We want a robotic lawn mower for people with small gardens, up to about 500 m², who won't pay for the big names. It goes out under our own brand and a few retailers' labels, 30,000 a year, built under contract. Price matters a lot: the cheap end of the market, but not something that comes back after one wet summer. The maker is an ordinary garden-appliance house with plastics, rubber, presswork, die casting, machining, painting and board assembly in reach, and the usual suppliers for motors, batteries and hardware.

It should cut 160 mm wide, at 20 to 50 mm, set by hand without tools. It has to climb 15°, run 40 minutes on a 20 V class battery and recharge in about two hours. It works inside our existing boundary wire and has to fit our existing dock. The dock has two sprung tongues 34 mm apart, 184 mm off the ground, that press up and back against a surface rising 31° towards the front. It supplies 21.4 V at 1.1 A. Keep the mower within 550 x 400 x 250 mm and 8 kg, so that one person can carry it and the carton stays small.

It lives outdoors in sun, rain and wet clippings, so IP24. It must turn away when it bumps into something from any side, and know when it rains. Safety goes by IEC 60335-2-107: a stop control on top that anybody can find, blades still within two seconds when it's stopped, lifted or tipped, and toes and fingers kept away from them. People are rough, so allow for 200 N against the front, 150 N on the stop control, and 2.5 N m on the height setting if it's something you turn.

---

**What the lawn asks of the wheels**

I size the drive at the 8 kg limit. A 15° slope pulls back with 8 × 9.81 × sin 15° = 20 N, and I allow a tenth of the weight, 8 N, for rolling in grass. On 190 mm wheels that is 28 × 0.095 / 2 = 1.3 N m each. A 42 mm planetary gearmotor gives 3 N m rated and 4.5 N m peak at 32 rpm, which is π × 0.19 × 32 / 60 = 0.32 m/s.

Smaller wheels would need less torque. But a 140 mm wheel puts the axle at 70 mm and the underside of a 42 mm motor at 49 mm, down in grass that may stand 50 mm high. With the axle at 95 mm the motors clear 74 mm and the tub's floor stays at 62 mm. The two motors lie in line across the tub. Each is 103 mm long with its encoder, which leaves 14 mm between them and needs no belt or bevel gear.

A wheel carries about 26 N on the level and up to 32 N uphill, overhung 33 mm beyond its outer bearing. That is little for a 6000 ball bearing, so the bearing slides onto the shaft greased and a circlip keeps it. No press force reaches the gearbox. A PA6-GF30 cap holds the bearing and a lip seal. The shaft's flat would crush a plastic wheel, so a sintered stainless hexagon, 17 mm across flats, spreads the torque.

**A light nose that still reports a lift**

Two driven wheels at the rear and one caster in front steer by speed difference. Two casters would stand steadier, but they would share the nose's load. I estimate 17 N there on the level and only 3.4 to 6.4 N up a 15° slope. The caster doubles as the lift sensor: a spring pushes it down 5 mm when the nose rises, and the magnet in its stem leaves a Hall sensor. That spring must press with less than the ground does. Mine gives 0.33 N/mm × 9 mm = 3 N, so half the load per caster would already report false lifts.

The caster sweeps a 47 mm radius about x 268, measured from the rear axle, and passes about 6 mm from the front of the blade guard. It needs that room to turn right round.

**A cutter that moves inside a sealed body**

For the cut I choose three small blades that swing on a disc, not a rigid bar. A blade weighs about 2.5 g and is held out by 0.0025 × 0.062 × 325² = 16 N, so it folds back at a stone. The pivots sit at 55 mm and the blade corners sweep the 160 mm circle. A 50 W brushless motor turns the disc directly at 3,100 rpm.

To set the height I could raise the whole mower on its wheels, but that needs a mechanism at three places. I move only the cutting head. Its cup slides on two 8 mm steel rods and rests on a drum cam with 40 mm lead, so 270° of the knob gives 30 mm, with seven settings 5 mm apart. The head only rests there and can float up over a bump. The bushes span 40 mm. A push under the disc's rim, 68 mm out, therefore lifts the head at any friction below 40 / (2 × 68) = 0.29. A sprung ball holds the steps with 17 N × tan 40° × 12.5 mm = 0.18 N m, while the head's 7 N asks 7 × 40 / 2π = 45 N mm.

A rubber bellows closes the gap between cup and tub. The boards sit dry between tub and lid, which close on a foam cord with 16 screws. The battery has its own hatch and gasket.

The guard's side skirts hang to 16 mm. In front a comb of sixteen fins also reaches 16 mm, below the lowest cut. Its 7 to 8 mm gaps let grass through upright and keep out a 12 mm finger. The rear stays open up to 54 mm, above the highest cut. The blades stay over 160 mm in from the tail there.

**A shell that feels a bump from any side**

A switch bar across the front misses side knocks. I hang the whole outer shell on four rubber posts instead, and a magnet over two Hall sensors tells that it moved. At 0.32 m/s the 5.7 kg under the shell carry ½ × 5.7 × 0.32² = 0.29 J. The posts give 2.4 N/mm each and take ½ × 9.6 × 8² = 307 N mm, or 0.31 J, in the 8 mm before the hood's flange meets the lid. With so little to spare a knock may still reach the flange, which has to be tested for it. The fender opening has a 105 mm radius round a 95 mm tyre, so 1.6 mm remain with the shell 8 mm back and 2.5 mm down.

The stop button, red and 60 x 82 mm so that anybody finds it, stands on the lid, not on the shell, so a bump can't press it. It hinges 26 mm behind its face, so a push anywhere on the face works it. Its magnet acts through the closed lid on two channels. Either one cuts the motor supply and brakes the disc without the controller.

The dock fixes the nose: two nickel-plated brass plates, 34 mm apart, on a 31° belly at 184 mm. The cover's nose rises to make room for them.

**What 30,000 a year pays for**

At 45 s a shot, 30,000 pieces take 375 hours, so one single-cavity mould per large piece is enough. Draft is mostly 0.5° to 2°, and edges where mould halves shut on each other lean 3° to 4°. The bumper frame is PP, because it takes the knocks. The visible covers and the lid are ASA for the sun. Tub, carrier, guides and wheels are PP-GF30 for stiffness, and the blade disc and caster fork PA6-GF30. The bush bores in tub and carrier are reamed after moulding, as a moulded bore won't hold H7. The motor plates are stamped galvanised steel and the blades stamped stainless 420, hardened and ground. Motors, pack, bearings, seals, posts and connectors are bought.

**Leads, building and repair**

The blade motor's leads hang in loops that follow the 30 mm travel. The front harness and the charging lead run in clips along the tub's walls. The charging lead then crosses to the shell in a free loop over the lid's nose, with a plug reached from below.

The charging socket and the caster go into the tub first, then the height unit with the blade motor in it, the gearmotors from outside, boards, lid, battery, guard, disc and wheels. The shell follows, screwed to the lid from below, and the knob comes last. Blades change with one screw each. The battery comes out from underneath after six screws. The lid's leads are long enough to lift it 80 mm and unplug them.

**Against the brief**

- Size: met, 481 x 355 x 219 mm over tail, hub caps and knob, of 550 x 400 x 250 mm allowed.
- Mass: 7 kg estimated, to be weighed.
- Cut: met, 160 mm wide, 20 to 50 mm high, set by hand.
- 15° slope: torque met, 1.3 N m of the 3 N m rated. The tyres need a grip of about 0.4, to be tested on wet grass. Whether the caster brings false stops there is to be tested too.
- 40 minutes: 36 Wh / 54 W = 0.67 h. To be tested, because the blade motor at full load takes more than those 54 W alone. If the average is higher too, the pack must grow, and at the dock's 1.1 A its charging time grows with it, past two hours.
- Two-hour charge: 2 Ah / 1.1 A = 1.8 h plus the tail of the charge, to be tested.
- 500 m²: 0.32 × 0.16 × 2,400 s = 123 m² a charge without overlap, so several charges. To be tested.
- Dock and boundary wire: contact spacing, height and angle met, at 34 mm, 184 mm and 31°. Wire sensing and the fit in the dock itself to be tested.
- IP24, rain and bump sensing: to be tested.
- Blade stop: not met for a lift by the tail or at one drive wheel. Otherwise I expect about 1.6 s, to be tested.
- Toes and fingers: to be tested, above all at the open rear.
- 200 N in front: the posts take 77 N and the lid's dome the other 123 N. To be tested.
- 150 N on the stop button: about 120 N goes into a rib on the lid and 30 N into the trunnions. To be tested.
- 2.5 N m on the knob: 129 N on the end stops, about 18 MPa in bending. The stops' sharp roots and the sun's heat aren't in that sum and have to be worked out; stops and knob's flats are to be tested.
- Low price: not costed, which has to be done before the moulds are ordered.
- A wet summer: not shown. Seals, bearings and motors need an endurance run in rain, sun and clippings.
- IEC 60335-2-107 as a whole: not shown; a test house must go through it.

I see two weak spots, and both are still open. The carrying handle is at the tail, and a lift there, or at one drive wheel, leaves the caster on the ground, so only the tilt sensor sees it. Before release the mower must also sense a lift at either drive wheel and stop the blades; how it does so is still open, and it adds to the price. The model below doesn't have this sensing yet. And the caster spring's 3 N sits close under the lightest load I expect on a climb, so steep, rough lawns may bring false stops. That calls for a softer spring, which must still push the caster out, or more weight on the nose.

design.py (build123d, millimetres) builds the pieces and their assembly, and ends with product, the parts list, where each made piece names the folder of its shop programs. Its other words: bodies: what moves as one, the first standing still; joins: how the copies of a body hold; joints: a tree, each at 0 in the pose drawn; holds_by: the pair that keeps a setting, or hand, or load; lifted: off the floor for this move; stops: copies that meet at the end of a range; followers: pushed along until they touch; rolls: how it runs on the floor; springs: their two ends; cables: drawn only; order: each copy with the way it comes from, and how far; show: about six seconds of the product at work; along: threaded on before the wire is fixed; slings: cloth or cord fast to two bodies; limbs: a latch, tab or flap that bends as part of its piece; yearly: how many are made in a year; spec: the ratings, loads, sizes and flows of such a product; turn: leaves its place by turning; drives: what moves each axis. Part 1 of 3:

FILE: design.py
"""Boundary-wire robotic lawn mower: 160 mm cut, 20 to 50 mm high, 20 V. X forward, Y left, origin on the ground under the rear axle."""
import math
from functools import cache

from build123d import *


# ---- Axes
AXLE_Z = 95
WHEEL_Y = 175  # outer face of each drive wheel
BLADE_X = 125
CUT_D, CUT_LOW, CUT_HIGH, CUT_Z = 160, 20, 50, 35  # CUT_Z: as set
KNOB_X, KNOB_ANGLE = 175, 15
CASTER_X, CASTER_TRAIL, CASTER_D, CASTER_DROP = 268, 17, 60, 5
FLOAT_BACK, FLOAT_AHEAD, FLOAT_SIDE, FLOAT_DOWN = 8, 5, 3.5, 2.5  # travel of the shell to its stops
STOP_X, STOP_Z, STOP_SWING, TRUNNION_R = -54, 181, 6, 3  # hinge of the stop button, well behind its face

# ---- Mouldings and their screws
WALL, SKIN = 3, 2.5  # chassis and bumper; covers
ROOT = 0.6  # radius at the root of a rib or boss, a quarter of the wall
DRAFT, SHUT_OFF = 1.5, 4  # SHUT_OFF: the lean of an edge along which a mould's halves shut on each other
PILOT, CLEAR, BOSS = 3.1, 4.3, 8  # for 3.9 thread-forming screws
SMALL_PILOT, SMALL_CLEAR, SMALL_BOSS = 2.3, 3.2, 6  # for 2.9 thread-forming screws

# ---- Bumper frame; plans are corners (x, y, radius) of the left half, from nose to tail
BAND_Z, BAND_TOP, LEDGE_Z, CHAMFER = 57, 105, 117, 14
BAND_Y, REAR_X = 165, -114
BAND_PLAN = [(362, 0, 400), (346, 98, 30), (256, BAND_Y, 40), (-160, BAND_Y, 0)]
RAMP_X = (60, 146)  # the chamfer runs on up to the hood's crease here
FENDER_R, ARCH_R, FENDER_Y = 114, 105, 171
FOOT_PLAN, FOOT_TOP = [(160, 150, 0), (160, 163, 0), (120, 172.5, 6), (100, 172.5, 0), (100, 150, 0)], 67
CHEEK_PLAN = [(128, 120, 0), (128, 163, 0), (111, 170, 0), (80, 170, 0), (80, 120, 0)]  # runs from the fender's leg into the band
TAIL_X, TAIL_Y, TAIL_Z, TAIL_TOP, TAIL_RIBS = -122, 173, 61, 92, (72, 81)
HOOD_SCREWS = [(170, 141), (243, 141), (346, 30), (-102.5, 123)]

# ---- Hood
HOOD_Z, CREASE_Z, DECK_Z, HOOD_Y = 95, 133, 175, 130
HOOD_PLAN = [(346, 0, 230), (332, 73, 26), (270, HOOD_Y, 40), (-107, HOOD_Y, 42)]
HOOD_TOP = [(350, 145, 0), (272, DECK_Z, 30), (-50, DECK_Z, 60), (-112, 146, 0)]  # side view, nose to tail
NECK_PLAN, NECK_TOP = [(306, 38, 8), (262, 110, 15), (236, 110, 0)], 189
SNOUT_X, SNOUT_Y, SNOUT_Z = 341, 76, 151
GRILLE_Y, GRILLE_Z, GRILLE_CELLS, GRILLE_SUNK = 66, (126, 145), 15, 1.7
COVER_SCREWS = [(-24, 106), (110, 106), (222, 98)]
POSTS, POST_D, POST_H, POST_PLATE, POST_TAP = [(-46, 112), (210, 112)], 15, 30, 1.5, 6  # rubber buffers with an M4 hole in each end
WINDOW_Z, HOOD_FEET = 160, (-30, 180)  # lower edge of the flange round the lid's dome, and the feet over the lid

# ---- Top cover, nose lip, stop button and knob
COVER_Z, COVER_EDGE = 199, 22
COVER_PLAN = [(346, 0, 230), (334, 71, 26), (271, 129, 40), (-105, 128.5, 42)]
COVER_TOP = [(355, 216, 0), (324, 215, 45), (272, COVER_Z, 40), (-50, COVER_Z, 60), (-112, 170, 0)]
CONSOLE_X, CONSOLE_Y, CONSOLE_Z = (-46, 137), 65, 205
LIP_X, LIP_Z = 307, (177, 193)
LIP_PLAN = [(342.5, 0, 226), (331.5, 68, 8), (LIP_X, 42, 3)]
LIP_RUN = 27  # how far the belly falls back
LIP_SCREW = (318, 38)
CONTACT, CONTACT_Y, CONTACT_AT, CONTACT_LAND, STUD_L = (22, 24, 1), 17, (326.2, 183.6), 3.5, 15  # plates for the dock's sprung tongues
THIN_NUT, TERMINAL_T = 2, 0.75
TERMINAL_Z = CONTACT_LAND + THIN_NUT  # the ring terminal is clamped between two nuts, not against the plastic
BUTTON_X, BUTTON_Y = (-28, 32), 41
BUTTON_TOP = [(36, 218, 0), (-9, 216.5, 25), (-32, 202, 0)]
BUTTON_SPRING, BUTTON_SEAT, BUTTON_TAB, BUTTON_ARM = (14, 29), 190, 40.5, (30, 3.2)  # BUTTON_ARM: y, thickness
BEZEL_X, BEZEL_Z, BEZEL_FLANGE, BEZEL_SCREWS = (-35, 41.5), STOP_Z + TRUNNION_R + 0.3, (-59.5, 61), [(-50, 43), (30, 56)]
STOP_MAGNET, BUMP_MAGNET, MAGNET = (17, 0, 180.5), (238, -36, 154.5), (15, 4)  # lower faces, south pole down
LEAD_GRIP, GRIP_HOLE, GRIP_PANEL = (292, 0), (8, 7.3), 1.6  # strain relief bushing of the charging lead
KNOB_D, KNOB_Z, KNOB_H, KNOB_LOBES = 62, 201.5, 17.5, 4

# ---- Drive wheels; z points out of the outer face
WHEEL_D, WHEEL_W, RIM_R, TYRE_R, WHEEL_WALL = 190, 35, 80, 83, 2.4
SPOKES, SPOKE_W, SPOKE_ANGLE, POCKET_DEEP = 3, 26.5, 50, 13
SLOT_R, SLOT_W, SLOT_DEEP, DISH_STEP = (26, 67), 14.5, 8, (63, -10)
LUGS, LUG_ROOT, LUG_TIP, LUG_ANGLE = 24, 6.5, 2.8, 8
CAP_D, WELL_R, WEB_Z = 40, 17.5, -11.5
HOOK_R, HOOK_W, HOOK_T, BARB, PRY_SLOT = 13.9, 8, 2, 0.8, (6, 1)
DRIVER_AF, DRIVER_L, DRIVER_END, DRIVER_NOSE, DRIVER_PRESS, WHEEL_HOLE = 17, 20.5, 2.5, 10.5, 0.08, 5.5

# ---- Blade guard
GUARD_PLAN, GUARD_Z = [(211, 91, 8), (90, 91, 22), (39, 40, 22)], 16
GUARD_WAY = (82, 54)  # half width and height of the way through, between the side skirts
FINS, FIN_PITCH, FIN_T, FIN_GAP, FIN_BACK = 16, 10, 2.2, 4, 202  # FIN_GAP: to the blades
FIN_EDGE = [(210.5, GUARD_Z, 0), (214.5, 24, 6), (215, 40, 10), (219.5, 60, 0)]
GUARD_SCREWS = [(58, 79), (196, 76)]

# ---- Tub and lid
FLOOR_Z, NOSE_FLOOR_Z, RIM_Z, LID_Z = 62, 85, 130, 145
TUB_PLAN = [(304, 56, 20), (258, 100, 25), (-83, 100, 18)]
TUB_FLOOR = [(320, NOSE_FLOOR_Z, 0), (221, NOSE_FLOOR_Z, 3.5), (215, FLOOR_Z, 5), (-95, FLOOR_Z, 0)]
GROOVE_W, GROOVE_Z, CORD_D, CORD_SQUEEZE, RIM_LIP = 4, 125.3, 3, 1, 2.2  # the sponge cord presses with 0.2 N a mm
RIM_SCREWS = [(-64, 110), (44, 110), (115, 110), (180, 110), (240, 110), (290, 83), (314, 28), (-93, 42)]
HANDLE_X, HANDLE_Y, HANDLE_Z, HANDLE_ARM, HANDLE_KNEE = (-118, -107), 59, (56, 68), 52, (-96, 90)  # carrying handle, with 25 x 100 for the fingers
BAY_X, BAY_Y, BAY_TOP = (-67, -24), (-41, 55), 114  # the left end is a pocket for the plug and its lead
PACK, PACK_X, PACK_PLUG_Z = (39.5, 80.5, 60), sum(BAY_X) / 2, 8  # five 18650 cells in a case
PACK_Z = BAY_TOP - PACK[2]
PACK_SOCKET, PACK_PLUG = (12, 8, 3), (8.5, 14)  # the angled plug stands out so far, and its lead leaves so far up
FOAM, FOAM_GAP, GASKET_W, PAD = 3, 2, 5, (24, 60)  # the pad is cut from the gasket's middle
HATCH_Z, HATCH_REACH = PACK_Z - FOAM_GAP - SKIN, 9  # the screws stand this far from the bay
HATCH_SCREWS = [(x, sum(BAY_Y) / 2) for x in (BAY_X[0] - HATCH_REACH, BAY_X[1] + HATCH_REACH)] + [(PACK_X + x, y) for x in (-10, 10) for y in (BAY_Y[0] - HATCH_REACH, BAY_Y[1] + HATCH_REACH)]
SWITCH_AT, SWITCH_HOLE = (-42, -73), 20
FLAT_SEAL, FLAT_GAP = 1, 0.8  # the rubber rings under switch and socket, free and squeezed
BOARD_Z, BOARD_T = 121, 1.6
MAIN_BOARD, MAIN_SCREWS = (-73, 47, -75, 75), [(-67, 69), (40, 69), (40, 0)]
FRONT_BOARD, FRONT_SCREWS = (250, 298, -38, 38), [(274, 32)]
COIL_AT, COIL_D, COIL_H = (258, 68), 12, 16
CLIPS = [(85, 84), (130, 84), (175, 84)]
DOME_PLAN, DOME_Z, PLINTH_X, PLINTH_Z = [(212, 66, 26), (-62, 66, 12)], 191, 42, 168  # behind PLINTH_X the dome is lower, and carries the stop button
POD_X, POD_Y, POD_Z, TOWER_D = (47, 122), 50, 203, 19.5
RAIN_PIN = (68, 6)
KEY_X, KEY_Y, KEY_D, KEY_SWITCH_H = (65, 85, 105), 36, 11, 5
KEY_BOARD, KEY_SCREWS, KEY_BOARD_Z = (51.5, 117.5, -45, 45), [(57, 21), (112, 21)], 191.4
DISPLAY_X, DISPLAY_WINDOW, PANE = 102, (15, 26), (21, 32, 1)
HALL_BOARD, HALL_PITCH, HALL_DROP, HALL_PAIR = (-9, 15, -22, 22), 36, 6.8, 4  # under the stop magnet: 17 mT at rest, over 50 pressed
SOCKET_Y, SOCKET_Z, SOCKET_HOLE = 17, 104, 10.3  # M8 panel socket of the charging lead, in the tub's front wall
WHEEL_PLUG_Y, PHASE_PLUG_Y, HALL_PLUG_Y, STOP_PLUG_Y, KEY_PLUG_Y, SIDE_PLUG_X = 52, 28, 12, -14, -30, 10  # on the main board's edges
HARNESS_PLUG_Y, BUMP_PLUG_Y, KEYPAD_PLUG = 4, -16, (76, 21)
VENT_AT, VENT_D, VENT_TOP = (-71, 5), 13, LID_Z + 1.5  # over the buzzer; lets out the air that the bellows and the sun displace
POST_Z, POST_PAD = RIM_Z + WALL, (10.5, 9.4)  # POST_PAD: half length, and reach beyond the post's middle

# ---- Wheel drives; z points out of the gearbox's face
DRIVE_Y = 110
GEARBOX_D, GEARBOX_L, CAN_L, ENCODER_L, GEARBOX_PCD, GEARBOX_PILOT = 42, 42, 52, 9, 35, 26
SHAFT_STEP, SHAFT_D, SHAFT_END, SHAFT_FLAT, SHAFT_L = 12, 10, 9.95, 9, 48  # shoulder, seat of the bearing, and the end that it slips over
SEAT_PLAY = 0.01
CIRCLIP_T, CIRCLIP_B, CIRCLIP_LUG, CIRCLIP_GAP, CIRCLIP_GROOVE = 1, 1.8, (3, 3.3, 1.5), 2.4, (9.6, 1.1)  # DIN 471 10 x 1; a lug's width, height and hole
DRIVER_Z = SHAFT_L + DRIVER_END - DRIVER_L
PLATE, PLATE_T, PLATE_SCREW = (68, 52), 2, (27, 17)
BEARING_Z, BEARING_W, BEARING_D, SEAT_MOUTH, SEAL_Z = 10, 8, 26, 5.8, 20  # bearing 6000, 10 x 26 x 8
BEARING_BOSS = 32
GEARBOX_RING, CAP_RING, MOTOR_RING, RING_SEAT = (GEARBOX_D, 2), (45, 1.5), (48, 1.5), 0.76  # face seals (bore, cord); a seat is this share of its cord deep

# ---- Cutter and height unit; the carrier's and the disc's heights count from the blades
CHIMNEY_R, CHIMNEY_Z, BELLOWS_T, BELLOWS_GAP = 49, 100, 2, 1.5
FOLD_R, FOLD_WALL, CUFF_T = (33, 45), 2.6, 2  # FOLD_WALL counts radially: the flanks are 0.9 thick
BASE_Z = CHIMNEY_Z + BELLOWS_GAP
BASE_TOP = BASE_Z + WALL
GUIDE_PLAN = [(203, 26, 14), (158, 58, 20), (110, 58, 16), (86, 30, 16)]
GUIDE_SCREWS, HOUSING_SCREW, GUIDE_ROOF = [(95, 56), (190, 48)], (146, 63), 183
ROD_AT, ROD_D, ROD_L, ROD_SOCKET, BUSH_D, BUSH_L = (BLADE_X, 44), 8, 80, 8.2, 10, 10  # the rods are h8, the bushes' seats H7
KEEPER_X = ROD_AT[0] - 9.3  # screws whose heads keep the bushes in
CUP_R, CUP_Z, CUP_TOP, EAR_Z = 31.5, 28, 113, (91, 129)  # the bushes span 40: a push under the disc's rim lifts the head at a friction of up to 0.29
MOTOR_D, MOTOR_L, MOTOR_PCD, MOTOR_PILOT, MOTOR_SHAFT, MOTOR_REACH, MOTOR_TAP = 57, 58, 38, 25, 8, 20, 8
CAM_R, CAM_LEAD, CAM_STEPS, CAM_Z, FOLLOWER_R = (14, 16.6), 40, 7, BASE_TOP + 0.6, 3
KNOB_TURN = 360 * (CUT_HIGH - CUT_LOW) / CAM_LEAD
DETENT_R, BALL_D, DETENT_FLOOR, DETENT_LIFT, DETENT_FLANK, LUG_W = 12.5, 6, 84, 1.3, 40, 5
DETENT_COIL, BUTTON_COIL, CASTER_COIL = (1, 5.8), (0.7, 10), (0.9, 17.2)  # wire, outside diameter
BALL_Z = CAM_Z + DETENT_LIFT - BALL_D / 2
GLAND_D, GLAND_Z, LEAD_IN = 15.7, (193.4, 196.5), (0.4, 1.1)  # floor and mouth of the seat of the spindle's O-ring; its 20 degree lead-ins, ISO 3601-2
SPINDLE_D, SPINDLE_TOP, KNOB_SEAT, KNOB_BORE, KNOB_FLATS = 12.4, 209, 195.8, 11.2, (4.6, 3.9, 4.2)  # unlike flats behind, ahead and beside: the knob fits one way only
HUB_D, HUB_Z, HUB_T, HUB_NECK, HUB_TOP, HUB_PCD, HUB_SPIGOT, SET_SCREW_Z = 38, 10, 7, 22, 27, 28, 14, 21
HUB_END, HUB_HOLE = HUB_Z - 2.5, 4.5
HUB_FLOOR = round(CUP_Z + WALL - MOTOR_REACH + 0.33, 2)  # edge of the drill's cone, on which the shaft's end stands
DISC_D, DISC_Z, PIVOT_R, BLADES = 136, 1.2, 55, 3
BLADE_L, BLADE_W, BLADE_T, BLADE_HOLE, BEVEL = 35, 18, 0.6, 6.3, 20
BLADE_TIP = round(math.sqrt(CUT_D**2 - BLADE_W**2) / 2 - PIVOT_R, 1)  # from the pivot; the corners sweep the cutting circle

# ---- Caster
CASTER_W, CROWN_Z, FORK_Y, FORK_TOP, FORK_RIB = 26, 68, (19, 22.5), 82, 75.5  # 8 over the tread and 6 beside it, for grass and mud
CASTER_TOWER_D, TOWER_Z, STEM_D, STEM_Z, AXLE_D = 17, 106, 8, (CROWN_Z, 118), 6
CLIP_Z, AXLE_CLIP_Z = TOWER_Z + 1 + CASTER_DROP, FORK_Y[1] + 0.3
STEM_CLIP, AXLE_CLIP = (7, 14, 0.9), (5, 11, 0.7)  # DIN 6799: groove, outside, thickness


def slope(degrees):
    return math.tan(math.radians(degrees))


def polar(radius, degrees):
    return radius * math.cos(math.radians(degrees)), radius * math.sin(math.radians(degrees))


def both(half):
    """Points or corners of the left side, followed by their mirror images on the right."""
    return [*half, *((p[0], -p[1], *p[2:]) for p in reversed(half) if p[1])]


def oblong(x0, x1, y0, y1, radius=0):
    return [(x1, y0, radius), (x1, y1, radius), (x0, y1, radius), (x0, y0, radius)]


def outline(corners, inset=0.0, plane=Plane.XY):
    """A face through anticlockwise corners (x, y, radius), drawn in by inset."""
    points, turns = [Vector(x, y) for x, y, _ in corners], []
    for k, (_, _, radius) in enumerate(corners):
        come, go = (points[k] - points[k - 1]).normalized(), (points[(k + 1) % len(points)] - points[k]).normalized()
        angle = math.atan2(come.cross(go).Z, come.dot(go))
        inward = Vector(-come.Y - go.Y, come.X + go.X).normalized()
        corner = points[k] + inward * (inset / math.cos(angle / 2))
        r = math.copysign(max(radius - math.copysign(1, angle) * inset, 0.4), angle) if radius else 0
        reach = r * math.tan(angle / 2)
        turns.append((corner - come * reach, corner + inward * (r / math.cos(angle / 2) - r), corner + go * reach))
    edges = []
    for turn, after in zip(turns, turns[1:] + turns[:1]):
        if (turn[0] - turn[2]).length > 1e-6:
            edges.append(Edge.make_three_point_arc(*turn))
        edges.append(Edge.make_line(turn[2], after[0]))
    return plane * Face(Wire(edges))


def tapered(corners, *levels, plane=Plane.XY):
    """A solid through one outline at levels (height, inset)."""
    return Solid.make_loft([outline(corners, inset, plane.offset(z)).outer_wire() for z, inset in sorted(levels, key=lambda level: level[0])], ruled=True)


def drafted(corners, wide, narrow, inset=0.0, draft=DRAFT, plane=Plane.XY):
    """The outline at height wide, drawn in by its draft toward height narrow."""
    return tapered(corners, (wide, inset), (narrow, inset + abs(narrow - wide) * slope(draft)), plane=plane)


def under(line, inset=0.0):
    """All that lies under a line of the side view, which runs from nose to tail."""
    corners = [(line[0][0] + 10, -50, 0), *line, (line[-1][0] - 10, -50, 0)]
    return Solid.extrude(outline(corners, inset, Plane.XZ.offset(-250)), (0, -500, 0))


def turned(profile, x=0.0, y=0.0):
    """A solid of revolution through points (radius, z), upright at x, y."""
    return Pos(x, y) * Solid.revolve(Face(Wire.make_polygon([(r, 0, z) for r, z in profile])), 360, Axis.Z)


def solid_of(profile):
    """A piece that is one revolved sketch."""
    with BuildPart() as part:
        with BuildSketch(Plane.XZ):
            Polygon(*profile, align=None)
        revolve(axis=Axis.Z)
    return part.part


def tube(bore, d, z0, z1):
    return solid_of([(bore / 2, z0), (d / 2, z0), (d / 2, z1), (bore / 2, z1)])


def peg(x, y, root, tip, d, draft=1.0):
    """An upright boss or core pin, d across at its tip."""
    return turned([(0, root), (d / 2 + abs(tip - root) * slope(draft), root), (d / 2, tip), (0, tip)], x, y)


def pin(x, y, z0, z1, d):
    return Solid.make_cylinder(d / 2, abs(z1 - z0), Plane((x, y, min(z0, z1))))


def pilot(x, y, mouth, end, d=PILOT):
    """The drafted hole for a thread-forming screw, d across 5 mm in."""
    return peg(x, y, mouth, end, d - 2 * (abs(end - mouth) - 5) * slope(0.55), 0.55)


def bush_seats(x, y, z0, z1):
    """One reamed H7 bore through a boss, with a lead-in for a flanged bush at each end."""
    r = BUSH_D / 2
    return turned([(0, z0), (r + 0.3, z0), (r, z0 + 0.5), (r, z1 - 0.5), (r + 0.3, z1), (0, z1)], x, y)


def sideways(corners, y0, y1):
    """A side view with anticlockwise corners (x, z, radius), from y0 to y1."""
    return Solid.extrude(outline(corners, plane=Plane.XZ.offset(-y0)), (0, y1 - y0, 0))


def rib(start, end, root, tip, thick=1.6):
    """An upright rib between two points of the plan, thick at its tip."""
    run = Vector(*end) - Vector(*start)
    grow = -abs(tip - root) * slope(0.6)
    return tapered(oblong(0, run.length, -thick / 2, thick / 2), (root, grow), (tip, 0), plane=Plane((*start, 0), run, (0, 0, 1)))


def rounded(body, radius, where):
    """A body whose sharp edges are rounded, where their middle passes the test. A moulding's inside corners take half its wall."""
    normals = {}
    for face in body.faces():
        for edge in face.edges():
            if where(edge @ 0.5):
                normals.setdefault(edge, []).append(face.normal_at(edge @ 0.5))
    return body.fillet(radius, [edge for edge, pair in normals.items() if pair[0].get_angle(pair[-1]) > 15])


def level(*heights):
    return lambda point: any(abs(point.Z - z) < 0.01 for z in heights)


def touches(*bodies):
    return lambda point: any(body.distance_to(point) < 0.01 for body in bodies)


def rooted(body, features, radius, where=lambda point: True):
    """A body with ribs, bosses or a flange on it, rounded at their roots."""
    return rounded(body + features, radius, lambda p: where(p) and touches(*features)(p) and touches(body)(p))


def footed(feature, z, radius=ROOT):
    """A rib or boss that stands on a floor, or hangs from a roof, at height z, rounded at its root."""
    floor = brick(-400, 400, -400, 400, *((z - 5, z) if feature.center().Z > z else (z, z + 5)))
    return rooted(floor, [feature], radius, level(z)) - floor


def brick(x0, x1, y0, y1, z0, z1):
    return Solid.make_box(x1 - x0, y1 - y0, z1 - z0, Plane((x0, y0, z0)))


def flatted(d, across, z0, z1):
    """A shaft or bore with one flat, on its +X side."""
    return pin(0, 0, z0, z1, d) & brick(-d, across - d / 2, -d, d, z0, z1)


# ================================================================ Shell
def arch(radius, y, draft=DRAFT):
    """Side view of a wheel arch whose legs spread by the draft."""
    x, z = polar(radius, draft)
    foot = x + (AXLE_Z + z - BAND_Z + 10) * slope(draft)
    crown = Edge.make_three_point_arc((x, y, AXLE_Z + z), (0, y, AXLE_Z + radius), (-x, y, AXLE_Z + z))
    return Wire([crown, *Wire.make_polygon([(-x, y, AXLE_Z + z), (-foot, y, BAND_Z - 10), (foot, y, BAND_Z - 10), (x, y, AXLE_Z + z)], close=False).edges()])


@cache
def frame_body(inset):
    """The bumper frame as one solid, drawn in by inset; inner bodies run out below."""
    low = BAND_Z - inset
    lean, run = slope(DRAFT), CHAMFER / (LEDGE_Z - BAND_TOP)
    knee = BAND_TOP - inset * 0.45
    at_knee = inset + (knee - BAND_Z) * lean
    with BuildPart() as body:
        add(tapered(both(BAND_PLAN), (low, inset - inset * lean), (knee, at_knee), (CREASE_Z - inset, at_knee + (CREASE_Z - inset - knee) * run)))
        if not inset:
            fillet(body.edges().filter_by_position(Axis.Z, knee - 0.1, knee + 0.1).filter_by(lambda e: e.center().X > REAR_X), 3)
        add(drafted(oblong(RAMP_X[1] - inset, 400, -200, 200), 150, LEDGE_Z - inset, -1), mode=Mode.SUBTRACT)  # ledge
        add(brick(-200, RAMP_X[0], -200, 200, LEDGE_Z - inset, 150), mode=Mode.SUBTRACT)
        between = drafted(oblong(-150, 150, -HOOD_Y, HOOD_Y), 215, 40, 0.7 - 1.4 * inset, 0.55)
        for side in (1, -1):
            steps = [(HOOD_Y - 8, 0), (FENDER_Y - 8, 0), (FENDER_Y - 3.5, 1), (FENDER_Y + 1, 4.5)]
            add(Solid.make_loft([arch(FENDER_R - inset - drop, side * (y - inset * 0.4)) for y, drop in steps], ruled=True) - between)  # fender
        add(tapered(oblong(REAR_X - 1.2, 400, -FENDER_Y, FENDER_Y), (low, inset), (220, inset + 1.7)), mode=Mode.INTERSECT)
        add(drafted(oblong(TAIL_X, -100, -TAIL_Y, TAIL_Y, 4), low, TAIL_TOP - inset, inset))  # tail bar
        foot = drafted(FOOT_PLAN, low, FOOT_TOP - inset, inset)
        cheek = tapered(CHEEK_PLAN, (low, inset - inset * lean), (knee, at_knee), (knee + 7, at_knee + 7 * (run + 1)))
        add([foot, foot.mirror(Plane.XZ), cheek, cheek.mirror(Plane.XZ)])
    return body.part


def wheel_openings(deep=30):
    """The mould's halves shut along their legs, which spread by 3 degrees for it."""
    return [Solid.extrude(Face(arch(ARCH_R, side * (FENDER_Y - 20), 3)), (0, side * deep, 0)) for side in (1, -1)]


def hood_opening(inset=0.0):
    return drafted(both(HOOD_PLAN), HOOD_Z, 225, inset - 0.6, 0.55)


def handle_notch():
    """The way through the tail to the tub's handle."""
    half = HANDLE_Y + FLOAT_SIDE + 2
    return drafted(oblong(TAIL_X - 8, -95, -half, half), BAND_Z - 5, HOOD_Z, -1.5, SHUT_OFF)


def make_bumper_frame():
    with BuildPart() as frame:
        add(frame_body(0))
        add(frame_body(WALL), mode=Mode.SUBTRACT)
        for x, y in both(HOOD_SCREWS):
            add(peg(x, y, LEDGE_Z, HOOD_Z + WALL, BOSS) & frame_body(WALL / 2))
        add([pilot(x, y, HOOD_Z + WALL, LEDGE_Z) & frame_body(WALL) for x, y in both(HOOD_SCREWS)], mode=Mode.SUBTRACT)
        add([hood_opening(), *wheel_openings(), brick(-140, 0, -200, 200, 40, TAIL_Z), handle_notch()], mode=Mode.SUBTRACT)
        for z in TAIL_RIBS:
            strip = tapered(oblong(HANDLE_Y + 12, TAIL_Y - 8, z - 1, z + 1), (TAIL_X + 2, 0), (TAIL_X - 2, 0.25), plane=Plane.YZ)
            add([strip, strip.mirror(Plane.XZ)])
    return frame.part


@cache
def hood_body(inset):
    """The hood as one solid, drawn in by inset; inner bodies run out below."""
    lean, plan = slope(DRAFT), both(HOOD_PLAN)
    crease, top = (CREASE_Z - HOOD_Z) * lean, (DECK_Z + 5 - HOOD_Z) * lean
    if inset:
        walls = drafted(plan, HOOD_Z - inset, DECK_Z + 5, inset + 0.8)
    else:
        walls = tapered(plan, (HOOD_Z, 0), (CREASE_Z, crease), (CREASE_Z + 1.2, crease + 1.1), (DECK_Z + 5, top + 1.1))
    with BuildPart() as body:
        add(walls & under(HOOD_TOP, inset))
        if inset:
            add(rounded(body.part, 1.5 * SKIN - inset, lambda p: p.Z > CREASE_Z), mode=Mode.REPLACE)
        else:
            fillet([e for e in body.edges() if e.center().Z > CREASE_Z + 8 and abs(e.tangent_at(0.5).Z) < 0.7 and abs(e.tangent_at(0.5).Y) * (abs(e.center().Y) < 1) * (-90 < e.center().X < 320) == 0], 3)
        snout = tapered(oblong(230, SNOUT_X, -SNOUT_Y, SNOUT_Y, 38), (SNOUT_Z - 5, inset * 1.6 - 6), (DECK_Z - inset - 0.2, 31.5 + inset * 0.3))
        add(snout & drafted(plan, HOOD_Z, DECK_Z + 5, inset + 2.5))
        neck = drafted(both(NECK_PLAN), SNOUT_Z, DECK_Z - inset if inset else NECK_TOP, inset)
        if inset:
            add(rounded(neck, SKIN / 2, level(DECK_Z - inset)))
        else:
            low, round_neck = SNOUT_Z + 2, drafted(both(NECK_PLAN), SNOUT_Z + 3, NECK_TOP, -3)
            for ground in (each & brick(200, 400, -125, 125, low, 200) for each in (under(HOOD_TOP), snout)):
                add(rooted(ground, [neck], SKIN / 2, lambda p: p.Z > low + 0.1 and touches(ground.shell())(p)) & round_neck)
    return body.part


def grille_cells():
    """Triangular openings in a zigzag across the nose."""
    pitch, cells = 2 * GRILLE_Y / (GRILLE_CELLS + 1), []
    for k in range(GRILLE_CELLS):
        y, (base, apex) = (k + 1) * pitch - GRILLE_Y, GRILLE_Z[::1 if k % 2 else -1]
        corners = [(y - pitch + 2, base, 0.8), (y + pitch - 2, base, 0.8), (y + 0.9, apex, 0.6), (y - 0.9, apex, 0.6)]
        cells.append(drafted(corners if k % 2 else corners[::-1], 346, 322, 0.0, 0.6, Plane.YZ))
    return cells


def grille_recess():
    """The grille lies sunk in a frame, over a sill."""
    frame = drafted(oblong(-GRILLE_Y - 2, GRILLE_Y + 2, GRILLE_Z[0] - 2.5, GRILLE_Z[1] + 0.8, 2), 346, 322, 0.0, 0.6, Plane.YZ)
    return frame - drafted(both(HOOD_PLAN), HOOD_Z, DECK_Z, GRILLE_SUNK)


def axle_notch():
    """Its edges meet the bearing caps before a fender, knocked askew, can meet a tyre."""
    half, top = BEARING_BOSS / 2 + FLOAT_BACK, AXLE_Z + BEARING_BOSS / 2 + FLOAT_DOWN + 0.5
    foot, head = (half + (AXLE_Z - z) * slope(SHUT_OFF) for z in (80, top))
    return sideways([(foot, 80, 0), (head, top, 8), (-head, top, 8), (-foot, 80, 0)], -200, 200)


def window_plan():
    """The hood's window round the lid's dome: its flange stops the shell's float, and reaches back between the wheels."""
    (front, y, nose), (rear, _, tail) = DOME_PLAN
    return both([(front + FLOAT_BACK, y + FLOAT_SIDE, nose), (rear - FLOAT_AHEAD, y + FLOAT_SIDE, tail)])


def magnet_holder(x, y, face, root):
    """A hanging tube with a seat for a magnet in its end."""
    d, high = MAGNET
    return peg(x, y, root, face, d + 3, 0.65) - [peg(x, y, face - 1, face + high, d + 0.15), peg(x, y, face, root - 1, d - 2, 0.65)]


def grip_hole():
    with BuildSketch(mode=Mode.PRIVATE) as hole:
        Circle(GRIP_HOLE[0] / 2)
        Rectangle(GRIP_HOLE[0], GRIP_HOLE[1], mode=Mode.INTERSECT)
    return hole.sketch


def make_hood():
    roof, edge, post_top = DECK_Z - SKIN, DOME_PLAN[0][1] + FLOAT_SIDE, POST_Z + POST_H
    with BuildPart() as hood:
        add(hood_body(0))
        # a flange round the window, and the bosses of the posts' wells
        hung = [tapered(window_plan(), (WINDOW_Z, -1.4), (DECK_Z, -1.6)), *(peg(x, y, DECK_Z, post_top, POST_D) for x, y in both(POSTS))]
        add(rounded(hood_body(SKIN) - hung, SKIN / 2, lambda p: p.Z > post_top + 1 and touches(*hung)(p) and touches(hood_body(SKIN).shell())(p)), mode=Mode.SUBTRACT)
        inside_neck = rounded(drafted(both(NECK_PLAN), NECK_TOP + 1, DECK_Z, 2.9), SKIN / 2, level(DECK_Z))
        add([inside_neck, brick(220, NECK_PLAN[-1][0] + 6, -120, 120, DECK_Z, 200)], mode=Mode.SUBTRACT)  # leaves a wall under the cover's raised nose
        add([*grille_cells(), grille_recess()], mode=Mode.SUBTRACT)
        # tabs under the bumper frame
        for x, y in both(HOOD_SCREWS):
            inward = Vector(min(max(x, -65), 300) - x, min(max(y, -88), 88) - y).normalized()
            tab = tapered(oblong(-5.5, 16, -6.5, 6.5, 5), (HOOD_Z, 0), (HOOD_Z + WALL, 0.1), plane=Plane((x, y, 0), inward, (0, 0, 1)))
            add(tab - hood_body(SKIN / 2))
        add([pin(x, y, HOOD_Z, HOOD_Z + WALL, CLEAR) for x, y in both(HOOD_SCREWS)], mode=Mode.SUBTRACT)
        # feet that stop the shell on the lid, wells for the posts and the bump magnet's holder
        add([footed(rib((x, side * (edge + 1)), (x, side * (edge + 18)), roof, LID_Z + FLOAT_DOWN, 1.8), roof) for x in HOOD_FEET for side in (1, -1)])
        add(footed(magnet_holder(*BUMP_MAGNET, roof + 1), roof))
        wells = [rounded(peg(x, y, DECK_Z + 1, post_top + WALL, 10), ROOT, level(post_top + WALL)) + pin(x, y, post_top, DECK_Z, CLEAR) for x, y in both(POSTS)]
        add([drafted(window_plan(), LID_Z, DECK_Z + 3, draft=2), axle_notch(), *wells], mode=Mode.SUBTRACT)
        with BuildSketch(Plane.XY.offset(roof)):
            with Locations(both(COVER_SCREWS)):
                Circle(CLEAR / 2)
            with Locations(LEAD_GRIP):
                add(grip_hole())
        extrude(amount=SKIN, mode=Mode.SUBTRACT)
        add(pin(*LEAD_GRIP, roof - 1, DECK_Z - GRIP_PANEL, 13), mode=Mode.SUBTRACT)
    return hood.part


@cache
def cover_body(inset):
    """The top cover as one solid, down to z 140, drawn in by inset."""
    edge = COVER_Z - COVER_EDGE
    with BuildPart() as body:
        add(tapered(both(COVER_PLAN), (140, inset - (edge - 140) * slope(DRAFT)), (220, inset + (220 - edge) * slope(DRAFT))) & under(COVER_TOP, inset))
        if inset:
            add(rounded(body.part, 1.5 * SKIN - inset, lambda p: p.Z > 150), mode=Mode.REPLACE)
        else:
            fillet([e for e in body.edges() if e.center().Z > 150 and abs(e.tangent_at(0.5).Z) < 0.7 and abs(e.tangent_at(0.5).Y) * (abs(e.center().Y) < 1) * (-90 < e.center().X < 338) == 0], 3)
        console = drafted(oblong(*CONSOLE_X, -CONSOLE_Y, CONSOLE_Y, 16), COVER_Z - 8, CONSOLE_Z - inset, inset - 2, 15)
        if inset:
            add(rounded(console, SKIN / 2, level(CONSOLE_Z - inset)))
        else:
            add(rooted(body.part, [console], SKIN / 2), mode=Mode.REPLACE)
    return body.part


def below_cover():
    return Pos(0, 0, -COVER_EDGE) * under(COVER_TOP)


def make_top_cover():
    roof = CONSOLE_Z - SKIN
    with BuildPart() as cover:
        add(cover_body(0))
        add([cover_body(SKIN), below_cover()], mode=Mode.SUBTRACT)
        # bosses and ribs
        inside = [peg(x, y, 220, DECK_Z, BOSS - 0.8, 0.6) for x, y in both(COVER_SCREWS)]
        inside += [peg(x, y, 220, LIP_Z[1], BOSS - 0.8, 0.6) for x, y in both([LIP_SCREW])]
        over_dome = drafted(window_plan(), DOME_Z - 1, DOME_Z + FLOAT_DOWN, -3, 10)
        inside += [rib((x, -128), (x, 128), 220, COVER_Z - 8, 1.2) - over_dome for x in (148, 204, 234)]
        inside += [rib((-40, y), (234, y), 220, COVER_Z - 8, 1.2) for y in (-82, 82)]
        for feature in inside:
            add(feature & cover_body(SKIN / 2))
        add([pilot(x, y, DECK_Z, COVER_Z - SKIN) for x, y in both(COVER_SCREWS)], mode=Mode.SUBTRACT)
        add([pilot(x, y, LIP_Z[1], LIP_Z[1] + 17.5) for x, y in both([LIP_SCREW])], mode=Mode.SUBTRACT)
        # openings with room for the shell's float: round the stop button's bezel and the keypad, and round the knob's tower
        for x0, x1, y, radius, low in ((BEZEL_X[0], POD_X[1], POD_Y, 8, roof), (KNOB_X - TOWER_D / 2, KNOB_X + TOWER_D / 2, TOWER_D / 2, TOWER_D / 2, COVER_Z - SKIN)):
            add(tapered(oblong(x0 - FLOAT_AHEAD, x1 + FLOAT_BACK, -y - FLOAT_SIDE, y + FLOAT_SIDE, radius), (low - 1, -0.5), (low + SKIN + 1, -0.5)), mode=Mode.SUBTRACT)
        with BuildSketch(Plane((KNOB_X, 0, COVER_Z))):  # a tick for each cutting height
            with PolarLocations(KNOB_D / 2 + 3.5, CAM_STEPS, KNOB_ANGLE - KNOB_TURN / 2, KNOB_TURN, endpoint=True):
                Rectangle(5, 1.2)
        extrude(amount=-0.4, mode=Mode.SUBTRACT)
    return cover.part


@cache
def lip_body(inset):
    """The belly under the cover's nose; inner bodies run out above."""
    low, high = LIP_Z
    rake = LIP_RUN / (high - low)
    with BuildPart() as body:
        add(drafted(both(LIP_PLAN), high + inset, low + inset, inset))
        belly = [(344, 0, 229), (332, 80, 34), (296, 116, 0), (200, 116, 0)]
        add(tapered(both(belly), (high + 4, inset * 1.95 - 4 * rake), (low - 1, inset * 1.95 + LIP_RUN + rake)), mode=Mode.INTERSECT)
    return body.part


CONTACT_PAD = Pos(CONTACT_AT[0], 0, CONTACT_AT[1]) * Rot(0, -math.degrees(math.atan2(LIP_Z[1] - LIP_Z[0], LIP_RUN)), 0)  # z points into the lip


def make_nose_lip():
    with BuildPart() as lip:
        add(lip_body(0))
        add(lip_body(SKIN), mode=Mode.SUBTRACT)
        for x, y in both([LIP_SCREW]):  # screw wells
            add(peg(x, y, LIP_Z[0], LIP_Z[1], 12.5) & lip_body(SKIN / 2) & brick(300, 350, -90, 90, 170, LIP_Z[1]))
            add([peg(x, y, LIP_Z[0] - 1, LIP_Z[1] - SKIN, 8.4), pin(x, y, LIP_Z[0], LIP_Z[1], CLEAR)], mode=Mode.SUBTRACT)
        # a flat pad for the contact plates, a spine that keeps them from turning, and slots for their slanting studs
        (x, _), (long, wide, thick) = CONTACT_AT, CONTACT
        for half, low in ((CONTACT_Y + wide / 2 + 1, 0), (CONTACT_Y - wide / 2 - 0.15, 0.2 - thick)):
            add((CONTACT_PAD * brick(-long, long, -half, half, low, CONTACT_LAND)) & brick(x - long / 2 + 0.5, x + long / 2 - 0.5, -half, half, *LIP_Z))
        add([tapered(oblong(x - 3.9, x + 2.1, y - CLEAR / 2, y + CLEAR / 2, 1.5), *((z, 0) for z in LIP_Z)) for y in (CONTACT_Y, -CONTACT_Y)], mode=Mode.SUBTRACT)
    return lip.part


@cache
def button_body(inset):
    with BuildPart() as body:
        add(drafted(oblong(*BUTTON_X, -BUTTON_Y, BUTTON_Y, 8), STOP_Z - inset, 225, inset - 0.7, 3) & under(BUTTON_TOP, inset))
        if inset:
            add(rounded(body.part, 1.5 * SKIN - inset, lambda p: p.Z > STOP_Z), mode=Mode.REPLACE)
        else:
            fillet([e for e in body.edges() if e.center().Z > POD_Z + 1 and abs(e.tangent_at(0.5).Z) < 0.8 and abs(e.tangent_at(0.5).Y) * (abs(e.center().Y) < 1) * (-25 < e.center().X < 25) == 0], 3)
    return body.part


def make_stop_button():
    with BuildPart() as button:
        add(button_body(0))
        # an apron with two arms to the trunnions and ribs ahead of them, the stop tab, spring seats and magnet holder
        (arm, thick), wall, low, r = BUTTON_ARM, BUTTON_X[0] + 0.55, STOP_Z - 8.5, TRUNNION_R
        slant = sideways([(STOP_X - 5, STOP_Z - 3.5, 0), (wall - 3, low, 0), (wall + 4, low, 0), (10, BUTTON_SEAT + 2, 0), (10, 225, 0), (STOP_X - 5, 225, 0)], -BUTTON_Y, BUTTON_Y)
        ribs = [rib((wall + 0.7, y), (BUTTON_SPRING[0], y), 218, low, 1.5) & slant for y in (arm, -arm)]
        hung = [*(peg(x, y, 225, BUTTON_SEAT, 10.4, 0.6) for x, y in both([BUTTON_SPRING])), magnet_holder(*STOP_MAGNET, 225)]
        at_root = lambda p: touches(*ribs, *hung)(p) and (p.Z > BUTTON_SEAT + 5 or p.Z > STOP_Z and touches(button_body(SKIN).shell())(p))
        add(rounded(button_body(SKIN) - ribs - hung, ROOT, at_root), mode=Mode.SUBTRACT)
        add(rib((wall, -arm - 2.5), (wall, arm + 2.5), STOP_Z, low, SKIN - 0.2))
        for y in (arm, -arm):
            add(tapered(oblong(STOP_X - r - 0.4, wall, y - thick / 2, y + thick / 2), (low, 0.1), (STOP_Z, 0), (STOP_Z + r - 0.3, 0.04)) & slant)
        with BuildSketch(Plane.XZ.offset(arm + 1), Plane.XZ.offset(-arm - 7)):
            with Locations((STOP_X, STOP_Z)):
                Circle(r)
        extrude(amount=6)
        add(drafted(oblong(BUTTON_X[1] - 1, BUTTON_TAB, -8, 8, 1), STOP_Z, BEZEL_Z))
        for x, y in both([BUTTON_SPRING]):
            add(peg(x, y, BUTTON_SEAT, BUTTON_SEAT - 5, 7.8))
            add(peg(x, y, BUTTON_SEAT - 6, BUTTON_TOP[1][1] - 2, 5, 0.6), mode=Mode.SUBTRACT)
        add([feature & brick(wall - 1, BUTTON_X[1], -BUTTON_Y, BUTTON_Y, low, STOP_Z) for feature in (*ribs, hung[-1])])  # where they reach below the skirt
    return button.part


def bezel_body(inset):
    return drafted(oblong(*BEZEL_X, -POD_Y, POD_Y, 8), BEZEL_Z - inset, POD_Z - inset, inset, 1)


def make_button_bezel():
    """Frames the stop button level with the keypad; its flange keeps the trunnions in their cradles, and its front wall stops the button's tab."""
    rear, half = BEZEL_FLANGE
    with BuildPart() as bezel:
        add(rooted(bezel_body(0), [drafted(oblong(rear, BEZEL_X[1] + 1.5, -half, half, 5), BEZEL_Z, BEZEL_Z + SKIN)], SKIN / 2, level(BEZEL_Z + SKIN)))
        add(rounded(bezel_body(SKIN), SKIN / 2, level(POD_Z - SKIN)), mode=Mode.SUBTRACT)
        add(tapered(oblong(BUTTON_X[0], BUTTON_X[1] + 2.5, -BUTTON_Y, BUTTON_Y, 7.5), (POD_Z - SKIN - 1, -0.7), (POD_Z + 1, -0.7)), mode=Mode.SUBTRACT)
        add([pin(x, y, BEZEL_Z, BEZEL_Z + SKIN, SMALL_CLEAR) for x, y in both(BEZEL_SCREWS)], mode=Mode.SUBTRACT)
    return bezel.part


def make_button_spring():
    wire, outer = BUTTON_COIL
    return tube(outer - 2 * wire, outer, 0, BUTTON_SEAT - PLINTH_Z)


def knob_plan():
    corners = []
    for k in range(KNOB_LOBES):
        lobe = k * 360 / KNOB_LOBES
        corners += [(*polar(KNOB_D / 2 + 2, lobe - 29), 6), (*polar(KNOB_D / 2 + 0.5, lobe), 24), (*polar(KNOB_D / 2 + 2, lobe + 29), 6), (*polar(KNOB_D / 2 - 9, lobe + 45), 5)]
    return corners


def spindle_neck(z0, z1, play=0.0):
    """The spindle's end with its four flats; the sizes hold at z1."""
    back, front, side = KNOB_FLATS
    return peg(0, 0, z0, z1, KNOB_BORE + 2 * play, 0.55) & tapered(oblong(-back, front, -side, side), (z0, (z0 - z1) * slope(0.55) - play), (z1, -play))


def make_knob():
    """Stands on z = 0."""
    seat, top = KNOB_SEAT - KNOB_Z + 0.3, SPINDLE_TOP - KNOB_Z
    with BuildPart() as knob:
        add(drafted(knob_plan(), 0, KNOB_H, draft=2))
        fillet(knob.edges().group_by(Axis.Z)[-1], 3)
        add(drafted(knob_plan(), -1, KNOB_H - SKIN, SKIN, 2), mode=Mode.SUBTRACT)
        add(peg(0, 0, KNOB_H - 1, seat, GLAND_D - 0.5, 0.6))  # a hub whose end keeps the spindle's O-ring in its seat, and ribs
        with PolarLocations(0, KNOB_LOBES):
            add([rib(polar(KNOB_BORE / 2 + 1.5, 45), polar(22.5, 45), KNOB_H - 2, 0.3, 1.3), rib((22, -14.2), (22, 14.2), KNOB_H - 2, 0.3, 1.3)])
        add([spindle_neck(seat, top, 0.12), pin(0, 0, top, KNOB_H, CLEAR), peg(0, 0, KNOB_H + 1, top + SKIN, 10)], mode=Mode.SUBTRACT)
        add(brick(KNOB_D / 4, KNOB_D / 2 - 5, -0.6, 0.6, KNOB_H - 0.4, KNOB_H), mode=Mode.SUBTRACT)  # index mark
    return knob.part


# ================================================================ Drive wheels
@cache
def wheel_body(inset):
    """The wheel as one solid, drawn in by inset; inner bodies run out at the back."""
    half, radius = SPOKE_W / 2, WHEEL_WALL / 2
    edge = [Vector(along, -across).rotate(Axis.Z, 180 / SPOKES) for along, across in ((55, half), (79, 36))]
    pocket = both([(120, 0, 0), (edge[1].X, edge[1].Y, 0), (edge[0].X, edge[0].Y, 12), (half / math.sin(math.pi / SPOKES), 0, 48 + inset)])
    floor, (step_r, step_z) = -POCKET_DEEP - inset, DISH_STEP
    dish = turned([(0, 2), (RIM_R - 0.2 + inset * 1.72, 2), (step_r + inset, step_z - inset * 0.5), (step_r - 0.4 + inset, floor), (0, floor)])
    flanks = tapered(pocket, (1, -0.35 - inset * 1.06), (floor - 1, (1 - floor) * 0.35 - inset * 1.06))
    slot = drafted(oblong(*SLOT_R, -SLOT_W / 2, SLOT_W / 2, SLOT_W / 2 - 0.3), 1, -SLOT_DEEP - inset, -0.15 - inset, 8)
    blank = peg(0, 0, -WHEEL_W - inset, -inset, 2 * (RIM_R - inset * 1.25), 0.6)
    with BuildPart() as body:
        add(blank)
        add([Rot(0, 0, (k + 0.5) * 360 / SPOKES) * (flanks if inset == WHEEL_WALL else flanks & dish) for k in range(SPOKES)], mode=Mode.SUBTRACT)
        add([Rot(0, 0, k * 360 / SPOKES) * slot for k in range(SPOKES)], mode=Mode.SUBTRACT)
        add(peg(0, 0, 1, WEB_Z - inset * 1.25, 2 * (WELL_R + inset * 0.9)), mode=Mode.SUBTRACT)
    if inset == WHEEL_WALL:  # the hollow of the spokes, which has room for R1 beside the hub, and that behind the dish
        return rounded(body.part - pin(0, 0, -WALL, 0, WHEEL_D), 1, level(-WALL)) + rounded(blank - dish, ROOT, lambda p: p.Z > step_z)
    return body.part if inset else rounded(body.part, radius, lambda p: -WHEEL_W < p.Z < -0.1 and not level(step_z)(p))


def hexagon(across):
    return [(*polar(across / math.sqrt(3), 30 + 60 * k), 0) for k in range(6)]

@cache
def make_wheel():
    web = WEB_Z - WALL
    with BuildPart() as wheel:
        add(wheel_body(0))
        # the back is hollow between the hexagon socket and six ribs
        ribs = [Rot(0, 0, (k + 0.5) * 180 / SPOKES) * rib((0, 0), (RIM_R, 0), 0, -WHEEL_W - 10, 1.5) for k in range(2 * SPOKES)]
        stays = [peg(0, 0, web + 1, -WHEEL_W - 15, DRIVER_AF + 7, 0.6), *ribs]
        hollow = wheel_body(WHEEL_WALL) - ribs - stays[0]
        add(rounded(hollow, 0.4, lambda p: p.Z > -WHEEL_W - 2 and touches(*stays)(p)), mode=Mode.SUBTRACT)  # the most that fits in the channel round the hub
        socket = tapered(hexagon(DRIVER_AF - DRIVER_PRESS), (web - DRIVER_L, -0.6), (web - DRIVER_L + 1.5, -0.11), (web - 9, 0), (web, 0))  # the driver is pressed into the straight end and the web
        add([socket, pin(0, 0, web, WEB_Z, DRIVER_NOSE - DRIVER_PRESS)], mode=Mode.SUBTRACT)
        add(drafted(oblong(-CAP_D / 2 - 6, 1 - WELL_R, -PRY_SLOT[0] / 2, PRY_SLOT[0] / 2), 1, -PRY_SLOT[1], -0.2, 5), mode=Mode.SUBTRACT)  # lets a screwdriver under the cap's rim, at a hook
        with BuildSketch(Plane.XY.offset(web)):  # windows for the hub cap's hooks
            with PolarLocations(HOOK_R + HOOK_T - 1.5, 2):
                Rectangle(3.2, HOOK_W + 0.6)
        extrude(amount=WALL, mode=Mode.SUBTRACT)
    return wheel.part


def make_tyre():
    """Moulded over the rim: two staggered rows of lugs."""
    middle, tip = -WHEEL_W / 2, math.sqrt((WHEEL_D / 2) ** 2 - (LUG_TIP / 2) ** 2)
    lug = [(RIM_R + 1.5, -LUG_ROOT / 2, 0), (tip, -LUG_TIP / 2, 0), (tip, LUG_TIP / 2, 0), (RIM_R + 1.5, LUG_ROOT / 2, 0)]
    with BuildPart() as tyre:
        with BuildSketch(Plane.XZ):
            Polygon((RIM_R, 0), (RIM_R + WHEEL_W * slope(0.6), -WHEEL_W), (TYRE_R, -WHEEL_W), (TYRE_R + 0.6, middle), (TYRE_R, 0), align=None)
        revolve(axis=Axis.Z)
        for face, turn in ((0, 0), (-WHEEL_W, 180 / LUGS)):
            with PolarLocations(0, LUGS, LUG_ANGLE + turn):
                add(drafted(lug, middle, face, draft=1))
    return tyre.part


def make_hub_cap():
    r, under_web = CAP_D / 2, WEB_Z - WALL
    with BuildPart() as cap:
        with BuildSketch(Plane.XZ):
            Polygon((0, -0.4), (WELL_R - 0.4, -0.4), (WELL_R - 0.4, 0), (r, 0), (r - 0.1, 1.4), (r - 1.2, 2.5), (r - 5, 2.5), (r - 5.8, 1.6), (0, 1.6), align=None)
        revolve(axis=Axis.Z)
        outer = HOOK_R + HOOK_T
        hook = [(HOOK_R - 0.3, 0), (HOOK_R, under_web - 4), (outer - 0.5, under_web - 4), (outer + BARB, under_web - 0.9), (outer + BARB, under_web - BARB * slope(30)), (outer, under_web), (outer, 0)]
        leg = Solid.extrude(Face(Wire.make_polygon([(x, -HOOK_W, z) for x, z in hook])), (0, 2 * HOOK_W, 0))
        with PolarLocations(0, 2):  # snap hooks whose backs slope, so that the cap can be prised off
            add(leg & drafted(oblong(0, 30, -HOOK_W / 2, HOOK_W / 2), 0, -20, draft=1))
    return cap.part


def make_blade_guard():
    plan, roof = both(GUARD_PLAN), FLOOR_Z - SKIN
    side, (half, high) = GUARD_PLAN[0][1], GUARD_WAY
    with BuildPart() as guard:
        add(rooted(brick(0, 240, -120, 120, roof, FLOOR_Z), [drafted(plan, roof, GUARD_Z, draft=0.6)], SKIN / 2, level(roof)))
        add(drafted(oblong(GUARD_PLAN[-1][0], FIN_EDGE[-1][0] + 0.5, -side, side, 8), FLOOR_Z, GUARD_Z - 1, -0.3, 0.6), mode=Mode.INTERSECT)
        add(rounded(drafted(plan, GUARD_Z - 1, roof, 2.6, 0.6), SKIN / 2, level(roof)), mode=Mode.SUBTRACT)
        # Only the side skirts hang low. The rear is open, above the highest cut; the front is a comb that reaches below the lowest,
        # whose 7 to 8 mm gaps let grass through upright and keep out a 12 mm finger
        add(drafted(oblong(0, 240, -half, half), GUARD_Z - 1, high, draft=2), mode=Mode.SUBTRACT)
        edge = sideways([(190, GUARD_Z, 0), *FIN_EDGE, (190, FIN_EDGE[-1][1], 0)], -side, side)
        for k in range(FINS):
            y = (k - (FINS - 1) / 2) * FIN_PITCH
            back = max(FIN_BACK, BLADE_X + math.sqrt((CUT_D / 2 + FIN_GAP) ** 2 - y**2))
            fin, foot = rib((back, y), (230, y), FLOOR_Z, GUARD_Z, FIN_T), brick(back - 3, 240, y - 4, y + 4, roof, FLOOR_Z)
            add(rooted(foot, [fin], SKIN / 2, level(roof)) & edge)
        with BuildSketch(Plane.XY.offset(roof)):
            with Locations((BLADE_X, 0)):
                Circle(DISC_D / 2 + 6)
            with Locations(both(GUARD_SCREWS)):
                Circle(CLEAR / 2)
        extrude(amount=SKIN, mode=Mode.SUBTRACT)
    return guard.part


# ================================================================ Chassis
DRIVES = [Plane.XZ.offset(DRIVE_Y).location * Pos(0, AXLE_Z), Pos(0, DRIVE_Y, AXLE_Z) * Rot(-90, 0, 0)]  # right, left
SOCKET = Pos(TUB_PLAN[0][0] - (RIM_Z - SOCKET_Z) * slope(DRAFT), SOCKET_Y, SOCKET_Z) * Rot(0, 90 + DRAFT, 0)
HALL_BOARDS = [Pos(*STOP_MAGNET[:2], PLINTH_Z - HALL_DROP), Pos(*BUMP_MAGNET[:2], LID_Z - HALL_DROP) * Rot(0, 0, 90)]
PLATE_SCREWS = [(i * PLATE_SCREW[0], j * PLATE_SCREW[1]) for i in (1, -1) for j in (1, -1)]


def ring(corners, *levels):
    """A band round a plan, at levels (height, inner offset, outer offset)."""
    return tapered(corners, *[(z, -outer) for z, _, outer in levels]) - tapered(corners, *[(z, -inner) for z, inner, _ in levels])


def rim_ear(x, y, *levels):
    """The web that ties a rim screw's boss to the wall."""
    inward = Vector(min(max(x, -65), 250) - x, min(max(y, -52), 52) - y) if abs(x - 290) < 1 or abs(y) < 52 else Vector(0, -y)
    return tapered(oblong(0, 5.5, -1.3, 1.3), *levels, plane=Plane((x, y, 0), inward, (0, 0, 1)))


def bay_plan(radius=4):
    return oblong(*BAY_X, *BAY_Y, radius)


@cache
def tub_body(inset):
    """The tub as one solid with its pockets from below, drawn in by inset; inner bodies run out above."""
    with BuildPart() as body:
        add(rounded(drafted(both(TUB_PLAN), RIM_Z + inset, FLOOR_Z - 5, inset * (1 - slope(DRAFT))) - under(TUB_FLOOR, -inset), WALL / 2, lambda p: p.Z < RIM_Z - 1))
        bay = drafted(bay_plan(), FLOOR_Z - 1, BAY_TOP + inset * 0.85, -inset * 0.85, 0.6)
        add(rounded(bay, WALL / 2 + inset * 0.85, level(BAY_TOP + inset * 0.85)), mode=Mode.SUBTRACT)
        add(peg(BLADE_X, 0, FLOOR_Z - 1, CHIMNEY_Z + (0 if inset else 1), 2 * (CHIMNEY_R + inset)), mode=Mode.SUBTRACT)
        pedestals = [(x, y, BOARD_Z - 11) for x, y in both(MAIN_SCREWS + FRONT_SCREWS)] + [(x, y, BASE_Z - 14) for x, y in both(GUIDE_SCREWS)]
        add([rounded(peg(x, y, FLOOR_Z - 1, z + inset, 7.5 + 1.7 * inset), WALL / 2, level(z + inset)) for x, y, z in pedestals], mode=Mode.SUBTRACT)
    return body.part


def drive_bosses():
    """The four bosses round a gearmotor's seat, each tied to it by a rib."""
    return [feature for x, y in PLATE_SCREWS for feature in (peg(x, y, -12, 0, BOSS), rib((x * 0.7, y * 0.7), (x, y), -12, -1, 2))]


def drive_holes():
    r, seat = GEARBOX_D / 2, -RING_SEAT * GEARBOX_RING[1]
    bore = turned([(0, -16), (r + 0.2, -16), (r + 0.36, seat), (r + 2.7, seat), (r + 2.7, 1), (0, 1)])  # the O-ring seals against the motor plate
    return [bore, *(pilot(x, y, 0, -11.6) for x, y in PLATE_SCREWS)]


def battery_lead_notch():
    return drafted(oblong(PACK_X - 8, PACK_X + 8, BAY_Y[1] - 2.5, BAY_Y[1] + 5), BAY_TOP + 4, BAY_TOP - 20, draft=3)


def socket_hole():
    return Solid.make_cylinder(SOCKET_HOLE / 2, 12, Plane((TUB_PLAN[0][0] - 6, SOCKET_Y, SOCKET_Z), z_dir=(1, 0, 0)))


HANDLE_EDGE = [(TUB_PLAN[-1][0] - GROOVE_W - RIM_LIP, RIM_Z, 0), (*HANDLE_KNEE, 0), (HANDLE_X[1], HANDLE_Z[1], 0)]  # the arms' upper edge, clear of the floating shell


def handle():
    """A bar that is hollow from below, on two arms that run through it from the tub's rear wall."""
    plan, (low, top), wall = oblong(*HANDLE_X, -HANDLE_Y, HANDLE_Y, 4), HANDLE_Z, TUB_PLAN[-1][0]
    side = [(HANDLE_X[0] + 1, low + 0.5, 0), (HANDLE_X[1], low + 0.5, 0), (wall + 2.5, FLOOR_Z + 0.3, 0), (wall + 1, RIM_Z, 0), *HANDLE_EDGE, (HANDLE_X[0] + 1, top, 0)]
    with BuildPart() as grip:
        add(tapered(plan, (low, 0.2), (top, 0), (top + 2.5, 2)))
        add(rounded(drafted(plan, low - 1, top - 0.5, 2.4, 1), 1.2, level(top - 0.5)), mode=Mode.SUBTRACT)
        add([rib((HANDLE_X[0], y), (wall + 5, y), RIM_Z, low, 2.4) & sideways(side, -HANDLE_Y, HANDLE_Y) for y in (HANDLE_ARM, -HANDLE_ARM)])
    return grip.part
